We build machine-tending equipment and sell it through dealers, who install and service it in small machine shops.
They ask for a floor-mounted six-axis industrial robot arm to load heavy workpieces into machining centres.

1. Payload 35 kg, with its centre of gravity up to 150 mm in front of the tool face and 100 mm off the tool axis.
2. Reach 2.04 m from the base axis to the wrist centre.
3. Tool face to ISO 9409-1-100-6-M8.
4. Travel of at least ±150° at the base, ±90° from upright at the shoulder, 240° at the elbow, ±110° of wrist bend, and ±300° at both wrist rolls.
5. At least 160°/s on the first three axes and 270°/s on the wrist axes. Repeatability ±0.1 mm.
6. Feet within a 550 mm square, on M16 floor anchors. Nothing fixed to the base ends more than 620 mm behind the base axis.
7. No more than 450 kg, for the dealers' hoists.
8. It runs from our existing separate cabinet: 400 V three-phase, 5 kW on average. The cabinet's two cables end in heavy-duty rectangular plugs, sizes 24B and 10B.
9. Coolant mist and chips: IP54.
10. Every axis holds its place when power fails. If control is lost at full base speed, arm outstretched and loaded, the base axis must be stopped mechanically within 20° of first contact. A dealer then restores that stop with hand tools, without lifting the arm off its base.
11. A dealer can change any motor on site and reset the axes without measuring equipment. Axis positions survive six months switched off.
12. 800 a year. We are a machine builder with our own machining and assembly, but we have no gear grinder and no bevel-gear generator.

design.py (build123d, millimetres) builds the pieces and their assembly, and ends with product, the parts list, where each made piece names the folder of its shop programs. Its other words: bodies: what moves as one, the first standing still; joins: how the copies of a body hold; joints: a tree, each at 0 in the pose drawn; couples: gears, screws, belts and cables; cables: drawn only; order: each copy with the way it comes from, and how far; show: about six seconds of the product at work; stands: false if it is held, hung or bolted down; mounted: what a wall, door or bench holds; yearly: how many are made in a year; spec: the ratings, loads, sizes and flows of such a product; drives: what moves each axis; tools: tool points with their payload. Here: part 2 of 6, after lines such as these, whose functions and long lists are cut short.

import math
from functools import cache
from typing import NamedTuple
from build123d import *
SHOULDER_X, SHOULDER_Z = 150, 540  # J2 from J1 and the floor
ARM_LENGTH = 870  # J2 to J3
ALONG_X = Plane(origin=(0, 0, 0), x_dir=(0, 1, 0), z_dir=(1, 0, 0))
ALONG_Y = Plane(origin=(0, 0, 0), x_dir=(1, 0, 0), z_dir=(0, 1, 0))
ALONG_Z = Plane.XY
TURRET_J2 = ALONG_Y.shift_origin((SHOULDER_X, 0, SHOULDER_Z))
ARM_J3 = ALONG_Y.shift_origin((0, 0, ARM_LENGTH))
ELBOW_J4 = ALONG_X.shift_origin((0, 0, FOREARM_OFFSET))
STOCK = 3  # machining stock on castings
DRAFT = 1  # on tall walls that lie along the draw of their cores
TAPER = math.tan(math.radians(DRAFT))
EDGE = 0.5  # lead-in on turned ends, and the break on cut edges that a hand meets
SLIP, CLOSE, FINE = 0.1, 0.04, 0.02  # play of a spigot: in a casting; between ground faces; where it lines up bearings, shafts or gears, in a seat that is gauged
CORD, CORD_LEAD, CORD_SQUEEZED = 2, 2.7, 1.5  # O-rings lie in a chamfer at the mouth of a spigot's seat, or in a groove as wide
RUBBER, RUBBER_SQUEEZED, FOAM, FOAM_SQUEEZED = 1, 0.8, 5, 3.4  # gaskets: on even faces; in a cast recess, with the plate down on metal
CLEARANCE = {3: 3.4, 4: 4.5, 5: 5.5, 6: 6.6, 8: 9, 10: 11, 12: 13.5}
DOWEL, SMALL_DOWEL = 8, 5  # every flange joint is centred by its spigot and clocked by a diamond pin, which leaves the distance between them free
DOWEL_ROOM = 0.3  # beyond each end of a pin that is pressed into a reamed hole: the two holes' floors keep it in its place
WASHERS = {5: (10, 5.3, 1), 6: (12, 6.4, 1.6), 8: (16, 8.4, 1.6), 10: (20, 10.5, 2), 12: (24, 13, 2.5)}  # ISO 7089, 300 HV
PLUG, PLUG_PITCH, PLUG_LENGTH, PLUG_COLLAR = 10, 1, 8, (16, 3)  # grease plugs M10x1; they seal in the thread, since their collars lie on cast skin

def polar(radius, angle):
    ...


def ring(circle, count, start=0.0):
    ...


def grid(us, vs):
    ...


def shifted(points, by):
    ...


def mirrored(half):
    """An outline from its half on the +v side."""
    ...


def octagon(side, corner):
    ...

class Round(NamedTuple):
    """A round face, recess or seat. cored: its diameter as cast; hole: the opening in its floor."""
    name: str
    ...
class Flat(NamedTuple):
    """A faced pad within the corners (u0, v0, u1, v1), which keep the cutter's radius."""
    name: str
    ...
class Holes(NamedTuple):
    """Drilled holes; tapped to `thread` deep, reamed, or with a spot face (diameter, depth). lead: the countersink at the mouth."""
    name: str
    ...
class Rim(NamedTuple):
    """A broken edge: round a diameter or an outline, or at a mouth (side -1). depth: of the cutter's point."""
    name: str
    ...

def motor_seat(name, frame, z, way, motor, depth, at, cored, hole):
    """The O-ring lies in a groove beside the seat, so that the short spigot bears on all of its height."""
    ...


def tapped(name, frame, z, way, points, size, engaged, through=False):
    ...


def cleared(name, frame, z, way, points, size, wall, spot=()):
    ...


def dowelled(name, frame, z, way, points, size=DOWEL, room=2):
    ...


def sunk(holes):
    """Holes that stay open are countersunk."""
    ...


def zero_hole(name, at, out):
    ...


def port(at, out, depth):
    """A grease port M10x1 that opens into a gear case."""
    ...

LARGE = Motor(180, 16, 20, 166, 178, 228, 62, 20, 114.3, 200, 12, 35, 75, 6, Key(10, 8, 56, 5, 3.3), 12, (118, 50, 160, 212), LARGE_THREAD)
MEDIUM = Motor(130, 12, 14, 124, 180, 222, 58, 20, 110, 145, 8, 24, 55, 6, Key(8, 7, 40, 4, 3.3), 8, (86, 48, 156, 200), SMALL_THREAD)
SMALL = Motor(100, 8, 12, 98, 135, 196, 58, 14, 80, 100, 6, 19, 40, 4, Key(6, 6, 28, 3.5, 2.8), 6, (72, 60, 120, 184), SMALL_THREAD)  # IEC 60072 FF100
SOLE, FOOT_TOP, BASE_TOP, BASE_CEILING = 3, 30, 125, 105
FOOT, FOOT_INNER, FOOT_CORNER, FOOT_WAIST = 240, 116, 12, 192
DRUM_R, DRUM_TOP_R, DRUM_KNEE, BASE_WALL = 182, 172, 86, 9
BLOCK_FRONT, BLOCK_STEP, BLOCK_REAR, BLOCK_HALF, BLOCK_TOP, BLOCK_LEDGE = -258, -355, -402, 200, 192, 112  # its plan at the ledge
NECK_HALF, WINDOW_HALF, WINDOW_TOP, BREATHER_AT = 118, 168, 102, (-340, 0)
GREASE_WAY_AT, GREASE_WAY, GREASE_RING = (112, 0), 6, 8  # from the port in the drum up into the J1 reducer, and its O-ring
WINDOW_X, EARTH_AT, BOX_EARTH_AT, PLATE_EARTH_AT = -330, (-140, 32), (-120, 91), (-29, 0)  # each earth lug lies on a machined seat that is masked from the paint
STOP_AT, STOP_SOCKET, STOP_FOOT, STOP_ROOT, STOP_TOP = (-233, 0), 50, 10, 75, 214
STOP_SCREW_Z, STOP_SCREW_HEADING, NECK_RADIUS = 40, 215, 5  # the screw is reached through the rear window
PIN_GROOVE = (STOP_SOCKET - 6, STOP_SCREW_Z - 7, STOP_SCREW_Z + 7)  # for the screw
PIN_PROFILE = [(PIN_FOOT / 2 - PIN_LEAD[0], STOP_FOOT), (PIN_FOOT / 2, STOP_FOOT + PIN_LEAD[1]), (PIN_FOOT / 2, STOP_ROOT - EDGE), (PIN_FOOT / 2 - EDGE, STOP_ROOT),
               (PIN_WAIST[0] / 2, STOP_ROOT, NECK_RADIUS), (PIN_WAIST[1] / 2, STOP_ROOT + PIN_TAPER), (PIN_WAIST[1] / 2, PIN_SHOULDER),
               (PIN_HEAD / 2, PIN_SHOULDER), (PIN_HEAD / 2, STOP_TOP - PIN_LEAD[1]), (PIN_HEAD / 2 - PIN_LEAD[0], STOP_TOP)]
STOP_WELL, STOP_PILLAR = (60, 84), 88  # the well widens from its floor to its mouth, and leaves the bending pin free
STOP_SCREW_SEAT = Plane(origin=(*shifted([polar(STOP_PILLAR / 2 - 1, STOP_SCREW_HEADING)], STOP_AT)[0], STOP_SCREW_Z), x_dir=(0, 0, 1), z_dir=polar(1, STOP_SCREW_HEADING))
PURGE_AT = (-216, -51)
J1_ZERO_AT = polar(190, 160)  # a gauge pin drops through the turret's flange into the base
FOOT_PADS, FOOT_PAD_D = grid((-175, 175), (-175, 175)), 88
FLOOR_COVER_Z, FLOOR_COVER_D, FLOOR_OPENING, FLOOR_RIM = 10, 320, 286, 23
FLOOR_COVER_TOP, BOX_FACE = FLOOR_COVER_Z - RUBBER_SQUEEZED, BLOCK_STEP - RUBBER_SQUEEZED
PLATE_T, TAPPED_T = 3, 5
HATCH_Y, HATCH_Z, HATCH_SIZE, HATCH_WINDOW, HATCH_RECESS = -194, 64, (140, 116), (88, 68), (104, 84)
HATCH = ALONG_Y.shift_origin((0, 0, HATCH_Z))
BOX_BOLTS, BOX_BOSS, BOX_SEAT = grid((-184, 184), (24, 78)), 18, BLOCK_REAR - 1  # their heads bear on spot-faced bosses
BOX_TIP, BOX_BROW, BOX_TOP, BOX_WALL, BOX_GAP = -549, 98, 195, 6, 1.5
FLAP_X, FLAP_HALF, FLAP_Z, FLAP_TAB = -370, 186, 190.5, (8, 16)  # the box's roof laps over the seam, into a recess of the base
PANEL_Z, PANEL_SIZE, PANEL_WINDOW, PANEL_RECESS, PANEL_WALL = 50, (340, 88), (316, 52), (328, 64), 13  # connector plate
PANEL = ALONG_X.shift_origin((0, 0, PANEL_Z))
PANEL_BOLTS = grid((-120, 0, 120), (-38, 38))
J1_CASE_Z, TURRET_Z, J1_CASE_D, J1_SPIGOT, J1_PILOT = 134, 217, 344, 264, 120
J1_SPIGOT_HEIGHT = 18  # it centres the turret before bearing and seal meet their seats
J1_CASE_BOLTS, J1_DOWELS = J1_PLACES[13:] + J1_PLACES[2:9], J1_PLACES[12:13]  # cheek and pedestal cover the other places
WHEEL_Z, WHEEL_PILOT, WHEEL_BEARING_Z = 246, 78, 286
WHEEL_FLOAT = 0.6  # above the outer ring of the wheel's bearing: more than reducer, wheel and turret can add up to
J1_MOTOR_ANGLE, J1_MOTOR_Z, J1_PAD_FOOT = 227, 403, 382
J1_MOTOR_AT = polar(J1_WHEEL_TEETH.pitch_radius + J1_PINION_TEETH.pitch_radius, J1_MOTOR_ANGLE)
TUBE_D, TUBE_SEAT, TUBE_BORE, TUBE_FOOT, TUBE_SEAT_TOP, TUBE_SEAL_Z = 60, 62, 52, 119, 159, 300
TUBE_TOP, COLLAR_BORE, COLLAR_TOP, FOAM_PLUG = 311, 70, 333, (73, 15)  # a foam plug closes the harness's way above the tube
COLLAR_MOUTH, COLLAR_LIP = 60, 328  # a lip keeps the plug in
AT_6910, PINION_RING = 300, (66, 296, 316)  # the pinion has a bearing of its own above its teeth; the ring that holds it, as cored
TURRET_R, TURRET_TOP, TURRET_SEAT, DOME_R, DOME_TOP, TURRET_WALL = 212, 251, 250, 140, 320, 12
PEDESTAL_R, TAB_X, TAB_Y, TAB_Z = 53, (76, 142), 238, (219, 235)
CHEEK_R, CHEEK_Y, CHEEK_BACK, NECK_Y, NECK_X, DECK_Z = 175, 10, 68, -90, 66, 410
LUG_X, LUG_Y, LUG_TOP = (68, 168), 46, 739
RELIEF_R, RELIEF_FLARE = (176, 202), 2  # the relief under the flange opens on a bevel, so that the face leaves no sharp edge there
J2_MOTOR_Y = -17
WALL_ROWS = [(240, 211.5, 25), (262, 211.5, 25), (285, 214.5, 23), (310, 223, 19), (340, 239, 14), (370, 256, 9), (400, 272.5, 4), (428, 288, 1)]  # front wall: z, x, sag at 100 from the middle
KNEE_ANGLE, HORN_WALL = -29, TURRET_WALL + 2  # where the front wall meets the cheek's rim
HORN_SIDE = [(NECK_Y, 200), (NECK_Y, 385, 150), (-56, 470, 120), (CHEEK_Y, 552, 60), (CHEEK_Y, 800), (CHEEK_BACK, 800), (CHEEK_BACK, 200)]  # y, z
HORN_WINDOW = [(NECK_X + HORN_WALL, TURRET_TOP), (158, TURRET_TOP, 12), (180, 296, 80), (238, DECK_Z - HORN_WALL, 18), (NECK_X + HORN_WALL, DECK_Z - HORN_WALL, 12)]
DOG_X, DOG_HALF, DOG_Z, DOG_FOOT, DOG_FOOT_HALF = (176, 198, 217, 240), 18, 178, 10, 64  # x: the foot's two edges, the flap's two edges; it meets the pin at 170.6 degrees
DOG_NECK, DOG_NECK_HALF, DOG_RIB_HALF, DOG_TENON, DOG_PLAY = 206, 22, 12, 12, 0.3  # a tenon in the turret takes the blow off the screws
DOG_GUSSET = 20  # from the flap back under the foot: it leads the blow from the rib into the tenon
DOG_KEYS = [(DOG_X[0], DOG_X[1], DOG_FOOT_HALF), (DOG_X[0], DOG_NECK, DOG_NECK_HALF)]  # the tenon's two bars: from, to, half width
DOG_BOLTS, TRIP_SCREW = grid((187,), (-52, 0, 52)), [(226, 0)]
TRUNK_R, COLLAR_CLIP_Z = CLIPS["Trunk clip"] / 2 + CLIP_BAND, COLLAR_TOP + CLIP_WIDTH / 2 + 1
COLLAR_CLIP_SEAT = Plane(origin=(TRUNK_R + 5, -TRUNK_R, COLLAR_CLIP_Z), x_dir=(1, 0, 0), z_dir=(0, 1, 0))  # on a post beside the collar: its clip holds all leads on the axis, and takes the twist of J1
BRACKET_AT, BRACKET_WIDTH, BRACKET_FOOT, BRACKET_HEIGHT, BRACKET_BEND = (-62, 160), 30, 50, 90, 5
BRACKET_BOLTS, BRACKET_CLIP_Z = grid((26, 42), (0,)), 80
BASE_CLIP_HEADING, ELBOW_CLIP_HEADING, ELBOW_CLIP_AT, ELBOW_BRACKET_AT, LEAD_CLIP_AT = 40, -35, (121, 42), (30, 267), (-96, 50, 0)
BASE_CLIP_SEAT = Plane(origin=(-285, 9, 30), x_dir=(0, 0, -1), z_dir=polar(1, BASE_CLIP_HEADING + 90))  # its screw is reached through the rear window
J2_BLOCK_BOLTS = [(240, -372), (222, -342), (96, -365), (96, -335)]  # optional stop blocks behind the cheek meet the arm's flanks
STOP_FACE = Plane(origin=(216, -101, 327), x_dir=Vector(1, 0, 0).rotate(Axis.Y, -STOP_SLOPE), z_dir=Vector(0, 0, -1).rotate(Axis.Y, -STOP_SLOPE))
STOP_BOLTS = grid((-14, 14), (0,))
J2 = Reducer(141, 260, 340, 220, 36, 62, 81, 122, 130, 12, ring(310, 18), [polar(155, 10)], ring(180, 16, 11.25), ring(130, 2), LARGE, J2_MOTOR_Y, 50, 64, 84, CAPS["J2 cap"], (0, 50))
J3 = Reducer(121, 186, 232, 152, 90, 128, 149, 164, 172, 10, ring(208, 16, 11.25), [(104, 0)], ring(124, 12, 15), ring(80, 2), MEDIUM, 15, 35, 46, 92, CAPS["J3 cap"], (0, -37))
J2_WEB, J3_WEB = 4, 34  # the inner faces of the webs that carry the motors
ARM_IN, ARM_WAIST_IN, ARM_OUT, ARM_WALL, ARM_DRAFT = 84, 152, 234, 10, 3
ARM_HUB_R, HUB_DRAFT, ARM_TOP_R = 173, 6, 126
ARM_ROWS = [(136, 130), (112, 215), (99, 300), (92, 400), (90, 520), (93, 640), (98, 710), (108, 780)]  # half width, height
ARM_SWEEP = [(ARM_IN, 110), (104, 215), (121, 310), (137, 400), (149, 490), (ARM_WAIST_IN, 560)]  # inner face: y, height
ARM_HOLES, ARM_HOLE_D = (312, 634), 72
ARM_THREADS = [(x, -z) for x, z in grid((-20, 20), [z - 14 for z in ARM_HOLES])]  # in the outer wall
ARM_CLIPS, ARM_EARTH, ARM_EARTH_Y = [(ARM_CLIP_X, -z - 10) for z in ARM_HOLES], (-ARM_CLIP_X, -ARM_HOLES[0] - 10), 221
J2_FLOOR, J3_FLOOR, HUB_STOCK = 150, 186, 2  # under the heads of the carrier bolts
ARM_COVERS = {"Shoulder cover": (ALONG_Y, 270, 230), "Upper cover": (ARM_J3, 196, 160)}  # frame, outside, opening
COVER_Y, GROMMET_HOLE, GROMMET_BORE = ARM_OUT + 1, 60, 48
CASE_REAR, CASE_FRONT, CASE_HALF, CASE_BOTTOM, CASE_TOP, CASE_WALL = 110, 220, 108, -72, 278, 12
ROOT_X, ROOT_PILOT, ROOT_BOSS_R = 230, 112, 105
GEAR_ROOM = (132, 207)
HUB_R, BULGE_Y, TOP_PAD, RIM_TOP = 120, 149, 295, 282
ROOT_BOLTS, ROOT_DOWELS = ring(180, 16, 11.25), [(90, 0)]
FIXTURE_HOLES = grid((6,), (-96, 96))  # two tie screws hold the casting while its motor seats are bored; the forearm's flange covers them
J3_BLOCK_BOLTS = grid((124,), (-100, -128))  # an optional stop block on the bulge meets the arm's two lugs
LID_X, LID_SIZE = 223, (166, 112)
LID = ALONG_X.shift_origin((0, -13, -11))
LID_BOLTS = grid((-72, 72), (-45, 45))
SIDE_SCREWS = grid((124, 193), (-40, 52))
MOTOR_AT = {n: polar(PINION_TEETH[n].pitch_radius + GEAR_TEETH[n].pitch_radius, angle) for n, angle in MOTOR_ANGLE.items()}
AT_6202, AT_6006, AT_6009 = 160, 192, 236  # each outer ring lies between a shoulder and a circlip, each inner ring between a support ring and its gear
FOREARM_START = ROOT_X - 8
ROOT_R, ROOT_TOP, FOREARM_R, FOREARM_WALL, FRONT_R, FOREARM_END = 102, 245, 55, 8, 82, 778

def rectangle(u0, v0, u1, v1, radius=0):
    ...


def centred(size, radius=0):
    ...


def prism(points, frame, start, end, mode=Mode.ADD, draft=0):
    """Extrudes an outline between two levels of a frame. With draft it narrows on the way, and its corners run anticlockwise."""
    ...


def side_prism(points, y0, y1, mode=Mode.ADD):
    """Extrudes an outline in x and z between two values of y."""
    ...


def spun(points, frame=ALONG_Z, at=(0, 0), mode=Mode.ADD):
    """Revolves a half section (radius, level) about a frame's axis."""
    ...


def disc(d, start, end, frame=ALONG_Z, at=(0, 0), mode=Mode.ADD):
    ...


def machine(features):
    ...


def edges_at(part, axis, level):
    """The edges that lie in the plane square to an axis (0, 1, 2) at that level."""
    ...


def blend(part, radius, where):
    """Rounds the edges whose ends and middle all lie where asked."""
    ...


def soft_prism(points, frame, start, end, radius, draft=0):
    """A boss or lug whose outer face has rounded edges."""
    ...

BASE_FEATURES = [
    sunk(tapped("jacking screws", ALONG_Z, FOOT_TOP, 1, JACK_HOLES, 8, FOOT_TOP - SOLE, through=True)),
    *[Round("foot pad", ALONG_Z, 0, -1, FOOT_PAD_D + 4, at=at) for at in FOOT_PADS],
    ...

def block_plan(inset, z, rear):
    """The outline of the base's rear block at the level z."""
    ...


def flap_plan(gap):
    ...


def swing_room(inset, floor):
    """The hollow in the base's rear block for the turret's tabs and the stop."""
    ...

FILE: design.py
@cache
def base_outside():
    side = [(FOOT_WAIST + 8, 60, 40), (FOOT, FOOT_INNER, 10), (FOOT, FOOT - FOOT_CORNER, 6), (FOOT - FOOT_CORNER, FOOT, 6), (FOOT_INNER, FOOT, 10), (84, FOOT_WAIST, 14)]
    with BuildPart() as base:
        soft_prism(block_plan(0, SOLE, BLOCK_REAR), ALONG_Z, SOLE, BLOCK_TOP, 4, DRAFT)
        soft_prism(mirrored([*side, *[(-x, y, r) for x, y, r in reversed(side)]]), ALONG_Z, SOLE, FOOT_TOP, 4, DRAFT)
        swing_room(0, BASE_TOP - 1)
        side_prism(rectangle(BLOCK_REAR - 5, 0, BLOCK_STEP - STOCK, BLOCK_LEDGE - 4), -FOOT, FOOT, Mode.SUBTRACT)
        side_prism(rectangle(BLOCK_REAR - 5, BLOCK_LEDGE - 4, BLOCK_STEP, BLOCK_LEDGE), -FOOT, FOOT, Mode.SUBTRACT)
        prism(flap_plan(BOX_GAP), ALONG_Z, FLAP_Z - BOX_GAP, BLOCK_TOP + 1, Mode.SUBTRACT)
        spun([(0, SOLE), (DRUM_R + 7, SOLE), (DRUM_R + 7, FOOT_TOP), (DRUM_R + 1, FOOT_TOP, 5), (DRUM_R, DRUM_KNEE), (DRUM_TOP_R, BASE_TOP),
              (DRUM_TOP_R - 1, BASE_TOP + STOCK), (0, BASE_TOP + STOCK)])
        blend(base, 4, lambda p: abs(p.Z - FOOT_TOP) < 0.1 and 3 - FOOT < p.X < -120 and NECK_HALF < abs(p.Y) < -p.X - 20)
        for at in FOOT_PADS:
            spun([(0, -STOCK), (FOOT_PAD_D / 2 - 1, -STOCK), (FOOT_PAD_D / 2, SOLE + 1), (0, SOLE + 1)], at=at)
        soft_prism([(u + PURGE_AT[0], v + PURGE_AT[1], r) for u, v, r in centred((32, 28), 4)], ALONG_Z, BASE_TOP - 4, BASE_TOP + 2, 1)
        spun([(0, STOP_ROOT), (STOP_WELL[0] / 2, STOP_ROOT), (STOP_WELL[1] / 2, BASE_TOP - 1), (STOP_WELL[1] / 2 + 1, BASE_TOP + STOCK), (0, BASE_TOP + STOCK)], at=STOP_AT, mode=Mode.SUBTRACT)
        prism(centred((HATCH_SIZE[0] + 4, HATCH_SIZE[1] + 2), 6), HATCH, HATCH_Y, -140)
        soft_prism(rectangle(-16, -191, 16, -177, 3), ALONG_Z, BASE_TOP - 4, BASE_TOP + 7, 1)  # zero mark
        soft_prism(rectangle(-17, 88, 17, 122, 4), ALONG_X, 165, 180, 2)  # grease boss
    return base.part


@cache
def base_room():
    """The way of the harness from the connector box to J1."""
    r, wall = DRUM_R - BASE_WALL - 1, BASE_WALL
    with BuildPart() as room:
        prism(block_plan(wall, SOLE + wall, BLOCK_STEP + 11), ALONG_Z, SOLE + wall, BLOCK_TOP - wall, draft=DRAFT)
        prism(block_plan(wall, BLOCK_LEDGE + wall, BLOCK_REAR), ALONG_Z, BLOCK_LEDGE + wall, BLOCK_TOP - wall, draft=DRAFT)
        swing_room(wall, BASE_CEILING + 4)
        disc(FLOOR_COVER_D + 14, 0, FLOOR_RIM, mode=Mode.SUBTRACT)
        prism(rectangle(-WINDOW_HALF, SOLE + wall, WINDOW_HALF, WINDOW_TOP, 8), ALONG_X, BLOCK_REAR - 1, WINDOW_X)
        prism(rectangle(EARTH_AT[0] - 8, 0, EARTH_AT[0] + 8, EARTH_AT[1] + 8, 6), ALONG_X, BLOCK_REAR - 2, BLOCK_STEP + 18, Mode.SUBTRACT)
        spun([(0, -STOCK), (FLOOR_OPENING / 2, -STOCK), (FLOOR_OPENING / 2, FLOOR_RIM), (r, FLOOR_RIM, 6), (r, DRUM_KNEE - 2), (r - 6, BASE_CEILING, 8),
              (J1_PILOT / 2 - STOCK, BASE_CEILING), (J1_PILOT / 2 - STOCK, BASE_TOP + 4), (0, BASE_TOP + 4)])
        prism(centred(HATCH_WINDOW, 10), HATCH, HATCH_Y - 1, -140)
        prism(centred(HATCH_RECESS, 18), HATCH, HATCH_Y - 1, HATCH_Y + FOAM_SQUEEZED)
        prism(rectangle(-10, BASE_CEILING - 8, 10, BASE_CEILING + 9, 6), ALONG_X, GREASE_WAY_AT[0] - 14, DRUM_R, Mode.SUBTRACT)  # rib round the grease way
        spun([(0, 0), (STOP_PILLAR / 2, 0), (STOP_PILLAR / 2 + 1, STOP_ROOT), (STOP_PILLAR / 2 + 4, BASE_TOP), (0, BASE_TOP)], at=STOP_AT, mode=Mode.SUBTRACT)
        prism(rectangle(-9, -9, 9, 9, 4), STOP_SCREW_SEAT, 0, 3)  # a flat for the screw's head
        prism(rectangle(-9, -9, 26, 9, 4), BASE_CLIP_SEAT, -14, 0, Mode.SUBTRACT)
    return room.part


def base_casting():
    return base_outside() - base_room()


def make_base():
    with BuildPart() as base:
        add(base_casting())
        machine(BASE_FEATURES)
    return base.part


PIN_FEATURES = [tapped("lifting thread", ALONG_Z, STOP_TOP, 1, [(0, 0)], 10, 12)]


def make_stop_pin():
    d, start, end = PIN_GROOVE
    with BuildPart() as pin:
        spun([(0, STOP_FOOT), *PIN_PROFILE, (0, STOP_TOP)])
        spun([(d / 2, start, NECK_RADIUS), (STOP_SOCKET, start), (STOP_SOCKET, end), (d / 2, end, NECK_RADIUS)], mode=Mode.SUBTRACT)
        machine(PIN_FEATURES)
    return pin.part


BOX_HALF, BOX_FRONT, BROW_X, LIP_Z, HOOD_FRONT, BOX_ROUND = BLOCK_HALF - 1, BOX_FACE + STOCK, -447, 160, BLOCK_REAR - BOX_GAP, 2.5
HOOD_TIP_TOP = BOX_TOP - (HOOD_FRONT - BOX_TIP) * TAPER
BOX_FEATURES = [
    Flat("mounting face", ALONG_X, BOX_FACE, 1, (-BLOCK_HALF - 8, -6, BLOCK_HALF + 8, BLOCK_LEDGE + 8)),
    cleared("mounting screws", ALONG_X, BOX_FACE, 1, BOX_BOLTS, 8, BOX_FACE - BOX_SEAT + HUB_STOCK),
    *[Round("screw seat", ALONG_X, BOX_SEAT, -1, BOX_BOSS + 2, at=at, over=HUB_STOCK) for at in BOX_BOLTS],
    tapped("plate screws", PANEL, BLOCK_REAR, -1, PANEL_BOLTS, 5, 7),
    tapped("earth screw", ALONG_X, BOX_FACE, 1, [BOX_EARTH_AT], 5, 9),
    Rim("rim of the mounting face", ALONG_X, BOX_FACE, 1, rectangle(-BOX_HALF, SOLE, BOX_HALF, BLOCK_LEDGE - BOX_GAP, BOX_ROUND)),
]


@cache
def hood_hollow():
    """The hood over the cabinet's plugs is open below."""
    half = BOX_HALF - BOX_WALL
    plan = mirrored([(HOOD_FRONT - BOX_WALL, half - (BOX_FRONT - HOOD_FRONT) * TAPER, 6), (BOX_TIP + BOX_WALL - 1, half - (BOX_FRONT - BOX_TIP) * TAPER, 6)])
    with BuildPart() as hollow:
        soft_prism(plan, ALONG_Z, BOX_BROW - 1, HOOD_TIP_TOP - BOX_WALL + 1, 4, DRAFT)
    return hollow.part


@cache
def box_outside():
    """Sides and roof draw in toward the tip by the draft."""
    with BuildPart() as box:
        side_prism([(BOX_FRONT, SOLE), (BLOCK_REAR, SOLE), (BLOCK_REAR, BOX_BROW, 3), (BROW_X, BOX_BROW, 6), (BOX_TIP, LIP_Z, 6), (BOX_TIP, HOOD_TIP_TOP, 4),
                    (HOOD_FRONT - 4, BOX_TOP), (HOOD_FRONT, BOX_TOP), (HOOD_FRONT, BLOCK_LEDGE - BOX_GAP), (BOX_FRONT, BLOCK_LEDGE - BOX_GAP)], -BOX_HALF - 1, BOX_HALF + 1)
        prism(mirrored([(x, BOX_HALF - (BOX_FRONT - x) * TAPER) for x in (BOX_FRONT + 1, BOX_TIP - 1)]), ALONG_Z, 0, BOX_TOP + 1, Mode.INTERSECT)
        fillet([e for way in (0, -1) for e in box.faces().sort_by(Axis.Y)[way].edges() if e.center().X < BOX_FRONT - 1], BOX_ROUND)
        prism(flap_plan(0), ALONG_Z, FLAP_Z, BOX_TOP)
        for at in BOX_BOLTS:
            spun([(0, BOX_SEAT - HUB_STOCK), (BOX_BOSS / 2 - HUB_STOCK, BOX_SEAT - HUB_STOCK), (BOX_BOSS / 2 + 2, BOX_SEAT + 2), (0, BOX_SEAT + 2)], ALONG_X, at)
        add(hood_hollow(), mode=Mode.SUBTRACT)
    return box.part


@cache
def box_room():
    """Room for the sockets' leads and the battery board."""
    with BuildPart() as room:
        prism(rectangle(-WINDOW_HALF, SOLE + BOX_WALL + 2, WINDOW_HALF, WINDOW_TOP, 8), ALONG_X, BLOCK_REAR + PANEL_WALL, BOX_FRONT + 25)
        prism(rectangle(BOX_EARTH_AT[0] - 8, BOX_EARTH_AT[1] - 8, BOX_EARTH_AT[0] + 8, WINDOW_TOP + 8, 6), ALONG_X, BLOCK_REAR, BOX_FRONT, Mode.SUBTRACT)
        prism(centred(PANEL_WINDOW, 2), PANEL, BLOCK_REAR - 25, BLOCK_REAR + PANEL_WALL + 1)
        prism(centred(PANEL_RECESS, 8), PANEL, BLOCK_REAR - 25, BLOCK_REAR + FOAM_SQUEEZED)
    return room.part


def box_casting():
    return box_outside() - box_room()


def make_connector_box():
    with BuildPart() as box:
        add(box_casting())
        machine(BOX_FEATURES)
    return box.part


# ---------------------------------------------------------------- turret
J1_PAD_SIDE, J2_PAD_SIDE = J1_MOTOR_AT[1] - LARGE.side / 2, LARGE.side / 2 + 7
TURRET_PORTS = [port((-10, -146, 288), (0, -1, 0), 22), port((J1_MOTOR_AT[0], J1_PAD_SIDE - 2, 386), (0, -1, 0), 56),
                port((SHOULDER_X + J2_PAD_SIDE, 0, SHOULDER_Z + 50), (1, 0, 0), 62)]
TAB_HOLES = grid((-109, 109), (-222, 222))
J1_PAD, J2_PAD = shifted(octagon(LARGE.side, LARGE.corner), J1_MOTOR_AT), octagon(LARGE.side + 2, LARGE.corner)
TOP_LUG = rectangle(LUG_X[0], CHEEK_Y, LUG_X[1], LUG_Y, 4)
TURRET_FEATURES = [
    sunk(tapped("transport brackets", ALONG_Z, TAB_Z[1], 1, TAB_HOLES, 8, TAB_Z[1] - TAB_Z[0], through=True)),
    Rim("exits in the tabs", ALONG_Z, TAB_Z[0], -1, 8, TAB_HOLES, -1),
    Round("J1 face", ALONG_Z, TURRET_Z, -1, 2 * TURRET_R + 1, hole=J1_SPIGOT - 8),
    Round("J1 spigot seat", ALONG_Z, TURRET_Z, -1, J1_SPIGOT, J1_SPIGOT_HEIGHT + 1, cored=J1_SPIGOT - 8, hole=J1_SPIGOT - 8, lead=CORD_LEAD, fit=True, over=0),
    Round("wheel bearing seat", ALONG_Z, WHEEL_BEARING_Z - 2, -1, 100 + FINE, 12 + WHEEL_FLOAT, cored=COLLAR_BORE, hole=COLLAR_BORE, lead=1, fit=True, over=0),  # H7: the outer ring floats
    Round("relief over the inner ring", ALONG_Z, WHEEL_BEARING_Z + 10, -1, 94, 2, cored=COLLAR_BORE, hole=COLLAR_BORE, over=0),
    Round("tube seal seat", ALONG_Z, TUBE_SEAL_Z - 2, -1, 80, 10, cored=COLLAR_BORE, hole=COLLAR_BORE, lead=1, fit=True, over=0),
    cleared("J1 case screws", ALONG_Z, TURRET_Z, -1, J1_CASE_BOLTS, 10, TURRET_TOP - TURRET_Z),
    *[Round("J1 bolt seat", ALONG_Z, TURRET_SEAT, 1, 18, at=at, over=TURRET_TOP - TURRET_SEAT) for at in J1_CASE_BOLTS],
    dowelled("J1 dowel", ALONG_Z, TURRET_Z, -1, J1_DOWELS),
    sunk(Holes("J1 zero", ALONG_Z, TURRET_Z, -1, [J1_ZERO_AT], DOWEL, TURRET_TOP - TURRET_Z + 3, ream=True)),
    Rim("exit of the J1 zero", ALONG_Z, TURRET_TOP, 1, DOWEL, [J1_ZERO_AT], -1),
    *[Flat("dog pocket", ALONG_Z, TURRET_Z + DOG_TENON, -1, (back - DOG_PLAY, -half - DOG_PLAY, front + DOG_PLAY, half + DOG_PLAY), 5, DOG_TENON) for back, front, half in DOG_KEYS],
    tapped("dog screws", ALONG_Z, TURRET_Z + DOG_TENON, -1, DOG_BOLTS, 8, 13),

    tapped("clip screw", COLLAR_CLIP_SEAT, 0, 1, [(0, 0)], 5, 7),
    tapped("bracket screws", ALONG_Z, TURRET_TOP, 1, shifted([(-x, y) for x, y in BRACKET_BOLTS], BRACKET_AT), 6, 9),
    Flat("top lug", ALONG_Z, LUG_TOP, 1, (LUG_X[0] - 8, CHEEK_Y - 8, LUG_X[1] + 8, LUG_Y + 8)),
    Flat("J1 motor pad", ALONG_Z, J1_MOTOR_Z, 1, (J1_MOTOR_AT[0] - 115, J1_MOTOR_AT[1] - 100, J1_MOTOR_AT[0] + 98, J1_MOTOR_AT[1] + 98), 20),
    *motor_seat("J1 motor seat", ALONG_Z, J1_MOTOR_Z, 1, LARGE, 5, J1_MOTOR_AT, 0, 80),
    Round("pinion bearing seat", ALONG_Z, PINION_RING[2], 1, 72 + FINE, PINION_RING[2] - PINION_RING[1] + 1, J1_MOTOR_AT, PINION_RING[0], 72 + FINE, 1, True, 0),  # H7: the outer ring floats
    Round("J2 flange recess", TURRET_J2, CHEEK_BACK, 1, J2.flange + 2, CHEEK_BACK - J2.seat, cored=J2.flange - 4, hole=J2.body - 6, over=0),
    Round("J2 spigot seat", TURRET_J2, J2.seat, 1, J2.body, J2.seat - J2.back + 3, cored=J2.body - 6, hole=J2.body, lead=CORD_LEAD, fit=True, over=0),
    Round("J2 datum bore", TURRET_J2, J2_WEB, 1, J2.datum, J2_WEB - J2_MOTOR_Y + STOCK + 1, cored=J2.datum - 4, hole=J2.datum, fit=True, over=1),
    tapped("J2 case screws", TURRET_J2, J2.seat, 1, J2.case_bolts, 12, 16),
    dowelled("J2 dowel", TURRET_J2, J2.seat, 1, J2.case_dowels),
    sunk(tapped("stop block screws", ALONG_Y, CHEEK_BACK, 1, J2_BLOCK_BOLTS, 12, 14, through=True)),
    zero_hole("J2 zero", (SHOULDER_X - CHEEK_R, 42, SHOULDER_Z), (-1, 0, 0)),
    Flat("J2 motor pad", TURRET_J2, J2_MOTOR_Y, -1, (-96, -96, 96, 96)),
    Round("J2 motor seat", TURRET_J2, J2_MOTOR_Y, -1, LARGE.spigot + FINE, 5, hole=J2.datum, lead=EDGE, fit=True, over=0),
    Round("J2 seal seat", TURRET_J2, J2_MOTOR_Y + 5, -1, 72, 10, cored=J2.datum, hole=J2.datum, lead=1, fit=True, over=0),
    tapped("J2 motor screws", TURRET_J2, J2_MOTOR_Y, -1, LARGE.bolts, 12, 15),
    tapped("J1 motor screws", ALONG_Z, J1_MOTOR_Z, 1, shifted(LARGE.bolts, J1_MOTOR_AT), 12, J1_MOTOR_Z - J1_PAD_FOOT, through=True),
    tapped("stop plate screws", STOP_FACE, 0, 1, STOP_BOLTS, 6, 8.5),
    *TURRET_PORTS,
    Rim("rim of the J1 face", ALONG_Z, TURRET_Z, -1, 2 * TURRET_R), Rim("rim of the top lug", ALONG_Z, LUG_TOP, 1, TOP_LUG),
    Rim("rim of the J1 motor pad", ALONG_Z, J1_MOTOR_Z, 1, J1_PAD, depth=0.9), Rim("rim of the J2 motor pad", TURRET_J2, J2_MOTOR_Y, -1, J2_PAD),
    Rim("mouth of the flange recess", TURRET_J2, CHEEK_BACK, 1, J2.flange + 2, side=-1),
    Rim("exits under the J1 motor pad", ALONG_Z, J1_PAD_FOOT, -1, 12, shifted(LARGE.bolts, J1_MOTOR_AT), -1, 0.9),
    Rim("exits in the horn", ALONG_Y, CHEEK_BACK - HORN_WALL, -1, 12, J2_BLOCK_BOLTS[2:], -1, 0.9),
]


def wall_section(z, x, sag):
    front = Edge.make_spline([Vector(x - sag, -100, z), Vector(x, 0, z), Vector(x - sag, 100, z)])
    rim = [front @ 1, (NECK_X - 10, 100, z), (NECK_X - 10, -100, z), front @ 0]
    return Face(Wire([front, *[Edge.make_line(a, b) for a, b in zip(rim, rim[1:])]]))


def turret_horn():
    """The front wall rises from the flange's rim and runs into the cheek's; its near edge sweeps back to the cheek."""
    wall = HORN_WALL
    (knee_x, knee_z), = shifted([polar(CHEEK_R, KNEE_ANGLE)], (SHOULDER_X, SHOULDER_Z))
    with BuildPart() as horn:
        disc(2 * CHEEK_R, -100, 100, TURRET_J2)
        side_prism(rectangle(-100, 300, 400, knee_z), -101, 101, Mode.SUBTRACT)
        loft([wall_section(*row) for row in (*WALL_ROWS, (knee_z, knee_x, 0))])
        prism(HORN_SIDE, ALONG_X, -100, 400, Mode.INTERSECT)
        fillet([e for e in horn.edges() if (e @ 0.5).X > SHOULDER_X and (e @ 0.5).Y < CHEEK_Y and abs((e @ 0).Z - (e @ 1).Z) > 1], 5)
        side_prism(rectangle(0, 200, NECK_X, DECK_Z), -101, 101, Mode.SUBTRACT)
        side_prism([(292, 620), (322, 518, CHEEK_R - wall), (262, DECK_Z, 50), (NECK_X + 0.5, DECK_Z, 14), (NECK_X + 0.5, 200), (-60, 200), (-60, 620)], -101, CHEEK_Y, Mode.SUBTRACT)
        side_prism(HORN_WINDOW, NECK_Y - 1, CHEEK_BACK - wall, Mode.SUBTRACT)
        with BuildPart():
            disc(2 * CHEEK_R, CHEEK_Y, CHEEK_BACK, TURRET_J2)
            side_prism(rectangle(-100, 300, 255, knee_z), 0, 100, Mode.INTERSECT)
        disc(20, DECK_Z - wall - 1, DECK_Z + 1, at=J1_CASE_BOLTS[2], mode=Mode.SUBTRACT)  # a driver's way to the screw below
    return horn.part


@cache
def turret_outside():
    sill, (inner, outer), flare = NECK_X + HORN_WALL, RELIEF_R, RELIEF_FLARE

    def flared(wall, way):
        """A wall of the relief from the stock upward; its mouth opens toward `way`."""
        return [(wall + way * flare, TURRET_Z - STOCK - 1), (wall + way * flare, TURRET_Z - 0.5), (wall, TURRET_Z - 0.5 + flare)]

    with BuildPart() as turret:
        # The dome, and the pedestal of the J1 motor that grows out of it
        spun([(0, TURRET_TOP - 1), (DOME_R, TURRET_TOP - 1), (DOME_R - 1.5, DOME_TOP, 14), (COLLAR_BORE / 2 + 9, DOME_TOP, 4), (COLLAR_BORE / 2 + 8, COLLAR_TOP, 2), (0, COLLAR_TOP)])
        spun([(0, TURRET_TOP - 1), (PEDESTAL_R, TURRET_TOP - 1), (PEDESTAL_R - 1, 348, 20), (66, 368, 10), (66, J1_PAD_FOOT, 4), (72, J1_PAD_FOOT), (72, 390), (0, 390)], at=J1_MOTOR_AT)
        blend(turret, 8, lambda p: PEDESTAL_R - 1 < math.dist((p.X, p.Y), J1_MOTOR_AT) < PEDESTAL_R + 0.1 and math.hypot(p.X, p.Y) < DOME_R + 0.1 and p.Z < DOME_TOP + 0.1)
        # Flange, horn and tabs
        spun([(0, TURRET_Z - STOCK), (TURRET_R, TURRET_Z - STOCK), (TURRET_R, TURRET_TOP, 3), (0, TURRET_TOP)])
        blend(turret, 2.5, lambda p: abs(p.Z - TURRET_TOP) < 0.1 and math.hypot(p.X, p.Y) < TURRET_R - 10)
        add(turret_horn())
        with BuildPart(mode=Mode.SUBTRACT):  # relief under the flange, broken by the dog's seat
            spun([*flared(inner, -1)[::-1], *flared(outer, 1), (outer - 1, TURRET_Z + 16, 6), (inner + 1, TURRET_Z + 16, 6)])
            seat = [*flared(DOG_FOOT_HALF + 12, -1), (DOG_FOOT_HALF + 12, TURRET_TOP)]
            prism([*seat, *[(-y, z) for y, z in reversed(seat)]], ALONG_X, 0, TURRET_R, Mode.SUBTRACT)
            spun([(0, TURRET_Z - STOCK - 1), *flared(18, -1), (18, TURRET_TOP), (0, TURRET_TOP)], at=J1_ZERO_AT, mode=Mode.SUBTRACT)
        for x, y in grid((1, -1), (1, -1)):
            soft_prism(rectangle(x * TAB_X[0], y * 150, x * TAB_X[1], y * TAB_Y, 4), ALONG_Z, *TAB_Z, 2)
        soft_prism(rectangle(-24, -304, 4, -262, 4), ALONG_Y, -132, -146, 2)
        # Pad of the J1 motor
        prism(J1_PAD, ALONG_Z, J1_PAD_FOOT, J1_MOTOR_Z + STOCK)
        disc(26, J1_PAD_SIDE - 2, J1_MOTOR_AT[1], ALONG_Y, (J1_MOTOR_AT[0], -386))
        with BuildPart():  # web from the pedestal to the horn, and the blend at the window's foot
            side_prism(rectangle(-45, DOME_TOP - 5, NECK_X + 8, J1_MOTOR_Z - 5), NECK_Y, NECK_Y + TURRET_WALL)
            side_prism([(sill - 1, DOME_TOP - 5), (sill + 10.5, DOME_TOP - 5), (sill + 10.5, DOME_TOP), (sill, DOME_TOP, 10), (sill, DOME_TOP + 12), (sill - 1, DOME_TOP + 12)], NECK_Y, CHEEK_BACK - 2)
            prism(HORN_SIDE, ALONG_X, -100, 400, Mode.INTERSECT)
        prism([(NECK_Y + 1, DOME_TOP - 4), (NECK_Y + 1, DOME_TOP + 6), (NECK_Y, DOME_TOP + 6), (NECK_Y, DOME_TOP, 4), (NECK_Y - 4.5, DOME_TOP), (NECK_Y - 4.5, DOME_TOP - 4)], ALONG_X, -45, sill)
        prism(rectangle(-10, -9, 10, COLLAR_CLIP_Z - DOME_TOP + 1, 3), COLLAR_CLIP_SEAT, -16, 0)
        # Top lug, pad of the J2 motor and its grease boss
        prism(TOP_LUG, ALONG_Z, SHOULDER_Z + 140, LUG_TOP + STOCK)
        prism(J2_PAD, TURRET_J2, J2_MOTOR_Y - STOCK, CHEEK_Y + 1)
        soft_prism(rectangle(-70, -97, 68, -89, 2), TURRET_J2, CHEEK_Y + 1, 2, 1.5)  # rib and block above the pad
        soft_prism(rectangle(44, -98, 70, -88, 2), TURRET_J2, CHEEK_Y + 1, -10, 1.5)
        soft_prism(rectangle(-15, SHOULDER_Z + 14, CHEEK_Y + 6, SHOULDER_Z + 74, 3), ALONG_X, SHOULDER_X + 80, SHOULDER_X + J2_PAD_SIDE, 2)
        # Lugs on the front wall, for optional stop blocks and switches
        soft_prism([(210, -314), (241, -372), (252, -370, 3), (274, -341, 3), (263, -325, 3)], ALONG_Y, CHEEK_BACK - 6, 40, 2)
        prism([(-26, -11), (26, -11), (26, 11), (-26, 11)], STOP_FACE, -16, 0)
        prism(rectangle(-3, -11, 26, 12, 2), STOP_FACE, -58, -1)
        prism(rectangle(-24, -14, 24, 14), STOP_FACE, -12, -2)
        prism(rectangle(26, -36, 42, -18, 5), STOP_FACE, -86, -8)  # strut behind it, up to the deck
    return turret.part


@cache
def turret_room():
    """Gear case of J1 and reducer room of J2."""
    r, roof, bore = DOME_R - TURRET_WALL, DOME_TOP - TURRET_WALL, COLLAR_BORE / 2
    (cored, low, high), back, web = PINION_RING, CHEEK_Y + TURRET_WALL, J2.datum / 2 - 2
    with BuildPart() as room:
        spun([(0, TURRET_Z - 4), (r, TURRET_Z - 4), (r, TURRET_TOP), (r - 1, roof, 6), (62, roof, 6), (61, WHEEL_BEARING_Z - 2, 3), (bore, WHEEL_BEARING_Z - 2), (bore, COLLAR_LIP),
              (COLLAR_MOUTH / 2, COLLAR_LIP), (COLLAR_MOUTH / 2, COLLAR_TOP + 1), (0, COLLAR_TOP + 1)])
        spun([(0, 240), (40, 240, 4), (40, J1_MOTOR_Z + 4), (0, J1_MOTOR_Z + 4)], at=J1_MOTOR_AT)
        spun(rectangle(cored / 2, low, 46, high), at=J1_MOTOR_AT, mode=Mode.SUBTRACT)
        disc(12, low - 6, high + 6, at=shifted([polar(37, J1_MOTOR_ANGLE)], J1_MOTOR_AT)[0])  # grease passes the pinion's bearing here
        spun([(0, J2_MOTOR_Y - 4), (web, J2_MOTOR_Y - 4), (web, J2_WEB), (44, J2_WEB, 3), (46, -4, 3), (68, -4, 5), (70, back, 5), (160, back, 5), (160, J2.back - 2, 5),
              (J2.body / 2 - STOCK, J2.back - 2), (J2.body / 2 - STOCK, J2.seat + STOCK),
              (J2.flange / 2 - 2, J2.seat + STOCK), (J2.flange / 2 - 2, CHEEK_BACK + 1), (0, CHEEK_BACK + 1)], TURRET_J2)
    return room.part


def turret_casting():
    return turret_outside() - turret_room()


def make_turret():
    with BuildPart() as turret:
        add(turret_casting())
        machine(TURRET_FEATURES)
    return turret.part


DOG_FEATURES = [
    Flat("seat", ALONG_Z, TURRET_Z + DOG_TENON, 1, (DOG_X[0] - 6, -DOG_FOOT_HALF - 6, DOG_NECK + 6, DOG_FOOT_HALF + 6)),
    cleared("foot screws", ALONG_Z, TURRET_Z + DOG_TENON, 1, DOG_BOLTS, 8, DOG_FOOT + DOG_TENON),
    tapped("trip screw", ALONG_Z, DOG_Z, -1, TRIP_SCREW, 8, 16),
]
DOG_SHOULDER = TURRET_Z - 0.5


def dog_casting():
    back, front, flap, nose = DOG_X
    tip, under = [(nose, DOG_HALF, 3)], TURRET_Z - DOG_FOOT
    with BuildPart() as dog:
        prism(mirrored([*tip, (flap - 2, DOG_HALF), (DOG_NECK, DOG_NECK_HALF + 1), (front, DOG_NECK_HALF + 8), (front, DOG_FOOT_HALF, 5), (back, DOG_FOOT_HALF, 5)]), ALONG_Z, under, DOG_SHOULDER)
        prism(mirrored([*tip, (flap, DOG_HALF), (flap, DOG_RIB_HALF), (DOG_NECK - 1, DOG_RIB_HALF, 3)]), ALONG_Z, DOG_Z, under)
        side_prism([(flap - DOG_GUSSET, under), (flap, under - DOG_GUSSET), (flap, under)], -DOG_RIB_HALF, DOG_RIB_HALF)
        for start, end, half in DOG_KEYS:
            prism(rectangle(start, -half, end, half, 5), ALONG_Z, DOG_SHOULDER, TURRET_Z + DOG_TENON + 1)
    return dog.part


def make_stop_dog():
    with BuildPart() as dog:
        add(dog_casting())
        machine(DOG_FEATURES)
    return dog.part


BRACKET_FEATURES = [tapped("clip screw", ALONG_X, 0, -1, [(0, BRACKET_CLIP_Z)], 5, TAPPED_T, through=True)]


def make_harness_bracket():
    t, half = TAPPED_T, BRACKET_WIDTH / 2
    with BuildPart() as bracket:
        side_prism([(0, 0, BRACKET_BEND + t), (BRACKET_FOOT, 0), (BRACKET_FOOT, t), (t, t, BRACKET_BEND), (t, BRACKET_HEIGHT), (0, BRACKET_HEIGHT)], -half, half)
        machine([cleared("foot screws", ALONG_Z, t, 1, BRACKET_BOLTS, 6, t), *BRACKET_FEATURES])
    return bracket.part


# ---------------------------------------------------------------- lower arm
def cover_bolts(name):
    _, outside, opening = ARM_COVERS[name]
    return ring((outside + opening) / 2, 6, 30)


def hub_features(name, frame, unit, floor):
    return [Round(f"{name} carrier seat", frame, unit.face - 5, -1, unit.carrier, 5, cored=unit.carrier - 6, hole=unit.cap[0] + 8, lead=1, fit=True, over=0),
            cleared(f"{name} carrier bolts", frame, unit.face, -1, unit.carrier_bolts, unit.screw, floor + HUB_STOCK - unit.face),
            Round(f"{name} outlet", frame, unit.face, -1, PLUG_COLLAR[0] + 4, floor + HUB_STOCK + 1 - unit.face, unit.outlet, over=0),  # a key reaches the reducer's plug
            Holes(f"{name} dowels", frame, unit.face, -1, unit.dowels, DOWEL, floor + 5 - unit.face, ream=True),
            *[Round(f"{name} bolt seat", frame, floor, 1, WASHERS[unit.screw][0] + 2, at=at, hole=CLEARANCE[unit.screw], over=HUB_STOCK) for at in unit.carrier_bolts]]


ARM_FEATURES = [
    *hub_features("J2", ALONG_Y, J2, J2_FLOOR), *hub_features("J3", ARM_J3, J3, J3_FLOOR),
    sunk(tapped("accessory threads", ALONG_Y, ARM_OUT, 1, ARM_THREADS, 8, ARM_WALL, through=True)),
    sunk(tapped("clip screws", ALONG_Y, ARM_OUT, 1, ARM_CLIPS, 5, ARM_WALL, through=True)),
    sunk(tapped("earth screw", ALONG_Y, ARM_OUT, 1, [ARM_EARTH], 5, ARM_OUT - ARM_EARTH_Y + HUB_STOCK, through=True)),
    Round("earth seat", ALONG_Y, ARM_EARTH_Y, -1, 16, at=ARM_EARTH, over=HUB_STOCK),
    zero_hole("J2 zero", (-171, 104, 0), (-1, 0, 0)), zero_hole("J3 zero", (0, 175, ARM_LENGTH + 121), (0, 0, 1)),
    *[f for name, (frame, outside, opening) in ARM_COVERS.items() for f in (
        Round(f"{name} land", frame, COVER_Y, 1, outside + 4, hole=opening), tapped(f"{name} screws", frame, COVER_Y, 1, cover_bolts(name), 5, 11, through=True),
        Rim("rim of a cover's land", frame, COVER_Y, 1, outside + 2, depth=0.9))],
]


def arm_plan(y, inset=0.0):
    """The arm's outline at the level y; its sides draw in toward the outer face."""
    low = ARM_HUB_R - inset - (y - ARM_IN) * math.tan(math.radians(HUB_DRAFT))
    inset += (y - ARM_IN) * math.tan(math.radians(ARM_DRAFT))
    top, leave, meet = ARM_TOP_R - inset, 20, -16
    flanks = []
    for way in (1, -1):
        rows = [polar(low, leave), *[(half - inset, z) for half, z in ARM_ROWS], *shifted([polar(top, meet)], (0, ARM_LENGTH))]
        ways = [Vector(way * polar(1, angle + 90)[0], 0, polar(1, angle + 90)[1]) for angle in (leave, meet)]
        flanks.append(Edge.make_spline([Vector(way * x, y, z) for x, z in rows], ways))
    ends = [Edge.make_three_point_arc(flanks[0] @ t, (0, y, z), flanks[1] @ t) for t, z in ((0, -low), (1, ARM_LENGTH + top))]
    return Face(Wire([ends[0], flanks[0], ends[1], flanks[1]]))


def arm_sweep(inset=0.0):
    """All that lies before the arm's swept inner face."""
    x, far = -ARM_HUB_R - 80, ARM_LENGTH + 200
    curve = Edge.make_spline([Vector(x, y + inset, z) for y, z in ARM_SWEEP], [Vector(0, 0, 1), Vector(0, 0, 1)])
    rim = [curve @ 1, (x, ARM_WAIST_IN + inset, far), (x, 40, far), (x, 40, x), (x, ARM_IN + inset, x), curve @ 0]
    return Solid.extrude(Face(Wire([curve, *[Edge.make_line(a, b) for a, b in zip(rim, rim[1:])]])), (-2 * x, 0, 0))


@cache
def arm_body():
    with BuildPart() as body:
        loft([arm_plan(ARM_IN - 4), arm_plan(ARM_OUT)], ruled=True)
        fillet(edges_at(body, 1, ARM_OUT), 10)
    return body.part


@cache
def arm_outside():
    with BuildPart() as arm:
        add(arm_body())
        add(arm_sweep(), mode=Mode.SUBTRACT)
        fillet([e for e in arm.edges() if max((e @ t).Y for t in (0, 0.5, 1)) < ARM_WAIST_IN + 0.1 and abs((e @ 0.5).X) * abs((e @ 0).Z - (e @ 1).Z) + abs((e @ 0).X - (e @ 1).X) * (e.geom_type != GeomType.LINE) > 1], 4)
        for frame, outside, _ in ARM_COVERS.values():
            spun([(0, ARM_OUT - 2), (outside / 2 + 1.2, ARM_OUT - 2), (outside / 2 + 0.8, COVER_Y + STOCK), (0, COVER_Y + STOCK)], frame)
        for way in (1, -1):  # lugs for the optional stop of J3
            soft_prism(rectangle(ARM_WAIST_IN + 1, 668, ARM_WAIST_IN + 24, 706, 3), ALONG_X, way * 80, way * 116, 2)
        soft_prism(rectangle(-12, -244, 13, -200, 3), ALONG_Y, 114, ARM_IN + 1, 2)  # lug for the optional stop of J2
        soft_prism(rectangle(ARM_IN + 6, -160, ARM_IN + 44, -148, 2), ALONG_X, 40, 82, 1.5)  # zero mark of J2
        for z in ARM_HOLES:
            disc(ARM_HOLE_D, ARM_IN, ARM_WAIST_IN + 20, ALONG_Y, (0, -z), Mode.SUBTRACT)
        blend(arm, 3, lambda p: p.Y < ARM_WAIST_IN + 0.1 and any(abs(math.hypot(p.X, p.Z - z) - ARM_HOLE_D / 2) < 0.1 for z in ARM_HOLES))
        with BuildPart():  # low pad on the inner face
            side_prism(rectangle(-87, 212, -50, 247, 4), ARM_IN, 113)
            add(arm_sweep(-2.5), mode=Mode.SUBTRACT)
    return arm.part


@cache
def arm_room():
    """The hollow that carries the harness from hub to hub."""
    with BuildPart() as room:
        loft([arm_plan(ARM_IN, ARM_WALL + 1), arm_plan(ARM_OUT - ARM_WALL, ARM_WALL + 1)], ruled=True)
        add(arm_sweep(ARM_WALL), mode=Mode.SUBTRACT)
        for frame, radius, floor in ((ALONG_Y, 140, J2_FLOOR), (ARM_J3, 110, J3_FLOOR)):
            spun([(0, 60), (radius + 40, 60), (radius + 40, floor - 38), (radius, floor + HUB_STOCK, 12), (0, floor + HUB_STOCK)], frame, mode=Mode.SUBTRACT)
        for frame, _, opening in ARM_COVERS.values():
            disc(opening, ARM_OUT - ARM_WALL - 2, COVER_Y + STOCK + 1, frame)
        for z in ARM_HOLES:
            disc(ARM_HOLE_D, ARM_IN, ARM_WAIST_IN + 20, ALONG_Y, (0, -z))
        disc(14, ARM_EARTH_Y - HUB_STOCK, ARM_OUT, ALONG_Y, ARM_EARTH, Mode.SUBTRACT)
        for frame, unit, lip in ((ALONG_Y, J2, ARM_IN), (ARM_J3, J3, ARM_WAIST_IN)):
            heads, body, seat = math.hypot(*unit.case_bolts[0]) + unit.screw, unit.body / 2 + 4, unit.carrier / 2 - STOCK
            clear, way = unit.flange_top + unit.screw + 3, unit.cap[0] / 2 + 4  # cap and input bolt come out here when a motor is changed
            spun([(0, lip - 1), (heads, lip - 1), (heads - 0.5, clear, 2), (body + 0.5, clear), (body, unit.face - 5), (seat, unit.face - 5), (seat, unit.face - STOCK),
                  (way, unit.face - STOCK), (way, unit.face + 26), (0, unit.face + 26)], frame)
    return room.part


def arm_casting():
    return arm_outside() - arm_room()


def make_lower_arm():
    with BuildPart() as arm:
        add(arm_casting())
        machine(ARM_FEATURES)
    return arm.part


# ---------------------------------------------------------------- elbow
J3_INLET = polar(106, 200)
ELBOW_PORTS = [port((170, -CASE_HALF - 6, 97), (0, -1, 0), 32), port((166, 60, RIM_TOP), (0, 0, 1), 40),
               port((J3_INLET[0], 70, J3_INLET[1]), (J3_INLET[0], 0, J3_INLET[1]), 40)]
WRIST_PADS = [rectangle(-107, -105, -5, 105, 8), [(u + MOTOR_AT[4][0], v + MOTOR_AT[4][1], r) for u, v, r in centred((102, 102), 8)]]
ELBOW_FEATURES = [
    Round("forearm face", ELBOW_J4, ROOT_X, 1, 2 * ROOT_BOSS_R + 2, hole=ROOT_PILOT - 6),
    Round("forearm pilot", ELBOW_J4, ROOT_X, 1, ROOT_PILOT, ROOT_X - GEAR_ROOM[1] + 1, cored=ROOT_PILOT - 6, hole=ROOT_PILOT, lead=CORD_LEAD, fit=True, over=0),
    tapped("forearm screws", ELBOW_J4, ROOT_X, 1, ROOT_BOLTS, 8, 15),
    dowelled("forearm dowel", ELBOW_J4, ROOT_X, 1, ROOT_DOWELS, SMALL_DOWEL, DOWEL_ROOM),
    cleared("fixture holes", ELBOW_J4, ROOT_X, 1, FIXTURE_HOLES, 6, (ROOT_X - CASE_REAR) / 2),
    cleared("fixture holes, rear half", ELBOW_J4, CASE_REAR + 2, -1, FIXTURE_HOLES, 6, (ROOT_X - CASE_REAR) / 2),
    tapped("plate screws", LID, LID_X, 1, LID_BOLTS, 6, 9.5),
    Flat("J5 and J6 motor pad", ELBOW_J4, CASE_REAR, -1, (-114, -110, -2, 110)),
    Flat("J4 motor pad", ELBOW_J4, CASE_REAR, -1, (MOTOR_AT[4][0] - 55, MOTOR_AT[4][1] - 55, MOTOR_AT[4][0] + 55, MOTOR_AT[4][1] + 55)),
    *[f for n, at in MOTOR_AT.items() for f in motor_seat(f"J{n} motor seat", ELBOW_J4, CASE_REAR, -1, SMALL, GEAR_ROOM[0] - CASE_REAR + 1, at, SMALL.spigot - 6, SMALL.spigot + FINE)],
    Round("J3 face", ALONG_Y, J3.seat, 1, 2 * HUB_R + 4, hole=J3.body - 6),
    Round("J3 spigot seat", ALONG_Y, J3.seat, 1, J3.body, J3.seat - J3.back + 1, cored=J3.body - 6, hole=J3.body - 6, lead=CORD_LEAD, fit=True, over=0),
    Round("J3 datum bore", ALONG_Y, J3_WEB, 1, J3.datum, J3_WEB - J3.motor_y + STOCK + 1, cored=J3.datum - 4, hole=J3.datum, fit=True, over=1),
    tapped("J3 case screws", ALONG_Y, J3.seat, 1, J3.case_bolts, 10, 19),
    dowelled("J3 dowel", ALONG_Y, J3.seat, 1, J3.case_dowels),
    sunk(tapped("stop block screws", ALONG_Y, BULGE_Y, 1, J3_BLOCK_BOLTS, 10, 20)),
    zero_hole("J3 zero", (0, 112, HUB_R), (0, 0, 1)),
    Round("J3 motor pad", ALONG_Y, J3.motor_y, -1, 124, hole=J3.datum),
    *[Round("J3 motor land", ALONG_Y, J3.motor_y, -1, 26, at=at) for at in MEDIUM.bolts],
    Round("J3 motor seat", ALONG_Y, J3.motor_y, -1, MEDIUM.spigot + FINE, 5, hole=J3.datum, lead=EDGE, fit=True, over=0),
    Round("J3 seal seat", ALONG_Y, J3.motor_y + 5, -1, 52, 9, cored=J3.datum, hole=J3.datum, lead=1, fit=True, over=0),
    tapped("J3 motor screws", ALONG_Y, J3.motor_y, -1, MEDIUM.bolts, 8, 16),
    tapped("wrist motor screws", ELBOW_J4, CASE_REAR, -1, [p for at in MOTOR_AT.values() for p in shifted(SMALL.bolts, at)], SMALL.screw, 13),
    tapped("accessory screws", ALONG_Y, -CASE_HALF, -1, SIDE_SCREWS, 4, 6),
    tapped("clip screw", ALONG_Z, RIM_TOP, 1, [ELBOW_CLIP_AT], 5, 8),
    tapped("clip screw", ALONG_X, LEAD_CLIP_AT[0], -1, [LEAD_CLIP_AT[1:]], 5, 8),
    tapped("bracket screws", ALONG_X, CASE_REAR + 2, -1, shifted(BRACKET_BOLTS, ELBOW_BRACKET_AT), 6, 11),
    *ELBOW_PORTS,
    Rim("rim of the forearm face", ELBOW_J4, ROOT_X, 1, 2 * ROOT_BOSS_R), Rim("rim of the J3 face", ALONG_Y, J3.seat, 1, 2 * HUB_R, depth=0.9),
    *[Rim("rim of a motor pad", ELBOW_J4, CASE_REAR, -1, pad) for pad in WRIST_PADS],
]


def elbow_hub(mode=Mode.ADD):
    spun([(0, 32), (91, 32, 5), (92, 60, 3), (104, 60, 3), (105, 80, 3), (HUB_R - 1, 80, 4), (HUB_R, J3.seat + STOCK), (0, J3.seat + STOCK)], ALONG_Y, mode=mode)

@cache
def elbow_outside():
    rear = CASE_REAR + 2
    with BuildPart() as elbow:
        soft_prism([(-CASE_HALF, CASE_BOTTOM, 6), (CASE_HALF, CASE_BOTTOM, 6), (CASE_HALF, CASE_TOP, 70), (-CASE_HALF, CASE_TOP, 70)], ALONG_X, rear, CASE_FRONT, 5)
        soft_prism(rectangle(-CASE_HALF - 4, 60, CASE_HALF + 4, RIM_TOP, 12), ALONG_X, rear, rear + 18, 3)
        for pad in WRIST_PADS:
            prism(pad, ELBOW_J4, CASE_REAR - STOCK, rear + 1)
        spun([(0, CASE_FRONT - 6), (ROOT_BOSS_R + 1, CASE_FRONT - 6), (ROOT_BOSS_R, CASE_FRONT), (ROOT_BOSS_R, ROOT_X + STOCK), (0, ROOT_X + STOCK)], ELBOW_J4)
        with BuildPart():  # bulge toward the lower arm
            prism([(rear, CASE_HALF - 16), (CASE_FRONT - 1, CASE_HALF - 16), (CASE_FRONT - 1, CASE_HALF + 2, 20), (ROOT_X, BULGE_Y - 20, 10), (ROOT_X, BULGE_Y, 3), (rear, BULGE_Y, 3)], ALONG_Z, 78, 250)
        side_prism(rectangle(136, 90, 216, 238, 10), 124, BULGE_Y + 1, Mode.SUBTRACT)
        prism(centred((LID_SIZE[0] + 8, LID_SIZE[1] + 4), 6), LID, CASE_FRONT - 6, LID_X)
        soft_prism(rectangle(150, -47, 208, 47, 5), ALONG_Z, CASE_TOP - 12, TOP_PAD, 3)
        disc(26, CASE_TOP - 20, RIM_TOP, at=(166, 60))
        # Side lug and grease boss
        soft_prism(rectangle(rear + 1, -216, rear + 19, -120, 3), ALONG_Y, 2 - CASE_HALF, -CASE_HALF - 16, 2)
        prism([(rear + 16, 2 - CASE_HALF), (rear + 16, -CASE_HALF - 14.5), (rear + 32, -CASE_HALF - 3, 3), (rear + 33, 2 - CASE_HALF)], ALONG_Z, 121, 176)
        spun([(0, 1 - CASE_HALF), (16, 1 - CASE_HALF), (15, -CASE_HALF - 6, 2), (0, -CASE_HALF - 6)], ALONG_Y, (170, -97))
        # Guard of the J3 motor
        with BuildPart():
            side_prism([(rear + 6, -44), (68, -44, 3), (68, -130), (207, -130), (CASE_FRONT - 4, CASE_BOTTOM + 8), (rear + 6, CASE_BOTTOM + 8)], -CASE_HALF, -40)
            prism([(-CASE_HALF, -40), (-CASE_HALF, -126, 2), (-102, -126, 2), (-100, CASE_BOTTOM + 0.5, 6), (-90, CASE_BOTTOM + 0.5), (-90, CASE_BOTTOM + 8), (-96, CASE_BOTTOM + 8), (-96, -40)], ALONG_X, 0, CASE_FRONT, Mode.INTERSECT)
        # Hub of J3 with its web, motor pad and stop lug
        elbow_hub()
        side_prism([(30, CASE_BOTTOM), (rear + 8, CASE_BOTTOM), (rear + 8, 72), (30, 72)], 22, CASE_HALF - 6)
        side_prism(rectangle(-58, CASE_BOTTOM, rear + 8, CASE_BOTTOM + 16), J3.motor_y + 0.5, 34)  # the underside runs on below the motor's pad, and ends in a ledge
        side_prism(rectangle(-58, CASE_BOTTOM, -40, CASE_BOTTOM + 5, 1.5), J3.motor_y - 26, J3.motor_y + 1)
        side_prism([(20, 60), (rear + 8, 60), (rear + 8, 136), (20, 118)], 90, CASE_HALF - 6)
        prism(octagon(MEDIUM.side + 2, MEDIUM.corner), ALONG_Y, J3.motor_y + 0.5, 34)
        for d, at in ((122, (0, 0)), *[(24, at) for at in MEDIUM.bolts]):
            disc(d, J3.motor_y - STOCK, J3.motor_y + 1, ALONG_Y, at)
        side_prism(rectangle(-58, -131, 42, -102, 3), 106, J3.seat - 1)
        disc(16, LEAD_CLIP_AT[0], LEAD_CLIP_AT[0] + 12, ALONG_X, LEAD_CLIP_AT[1:])
        disc(18, -20, 0, ELBOW_PORTS[-1].frame)
    return elbow.part


@cache
def elbow_room():
    """Gear case, reducer room and the hollow behind the dark plate."""
    rear, web = CASE_REAR + 2 + CASE_WALL, J3.datum / 2 - 2
    with BuildPart() as room:
        prism(rectangle(CASE_WALL - CASE_HALF, CASE_BOTTOM + CASE_WALL, CASE_HALF - CASE_WALL - 6, 60, 10), ALONG_X, rear, GEAR_ROOM[1])
        prism(rectangle(34, CASE_BOTTOM + CASE_WALL, CASE_HALF - CASE_WALL - 6, 60, 10), ALONG_X, 84, rear + 1)
        elbow_hub(Mode.SUBTRACT)
        prism(centred((124, 70), 10), LID, GEAR_ROOM[1] - 1, LID_X + 1)
        prism(rectangle(-80, -85, 96, 85, 45), ELBOW_J4, *GEAR_ROOM)
        for at in MOTOR_AT.values():
            spun([(0, CASE_REAR - 4), (37, CASE_REAR - 4), (37, GEAR_ROOM[0]), (42, GEAR_ROOM[0]), (42, GEAR_ROOM[1]), (0, GEAR_ROOM[1])], ELBOW_J4, at)
        disc(ROOT_PILOT - 6, GEAR_ROOM[1] - 1, ROOT_X + 4, ELBOW_J4)
        spun([(0, J3.motor_y - 4), (web, J3.motor_y - 4), (web, J3_WEB), (58, J3_WEB, 5), (60, 46, 4), (78, 46, 5), (79, 84, 4), (J3.body / 2 - STOCK, 84, 3), (J3.body / 2 - STOCK, J3.seat + 4),
              (0, J3.seat + 4)], ALONG_Y)
    return room.part


def elbow_casting():
    return elbow_outside() - elbow_room()


def make_elbow():
    with BuildPart() as elbow:
        add(elbow_casting())
        machine(ELBOW_FEATURES)
    return elbow.part


# ---------------------------------------------------------------- forearm
FOREARM_PORTS = [port((FRONT_R + 1, 0, 750), (1, 0, 0), 30)]  # the J4 reducer's inlet
ROOT_OUTSIDE = [(ROOT_PILOT - FINE, FOREARM_START, ROOT_X)]
ROOT_NECK = AT_6009 + 22  # where the root's bore opens into the tube
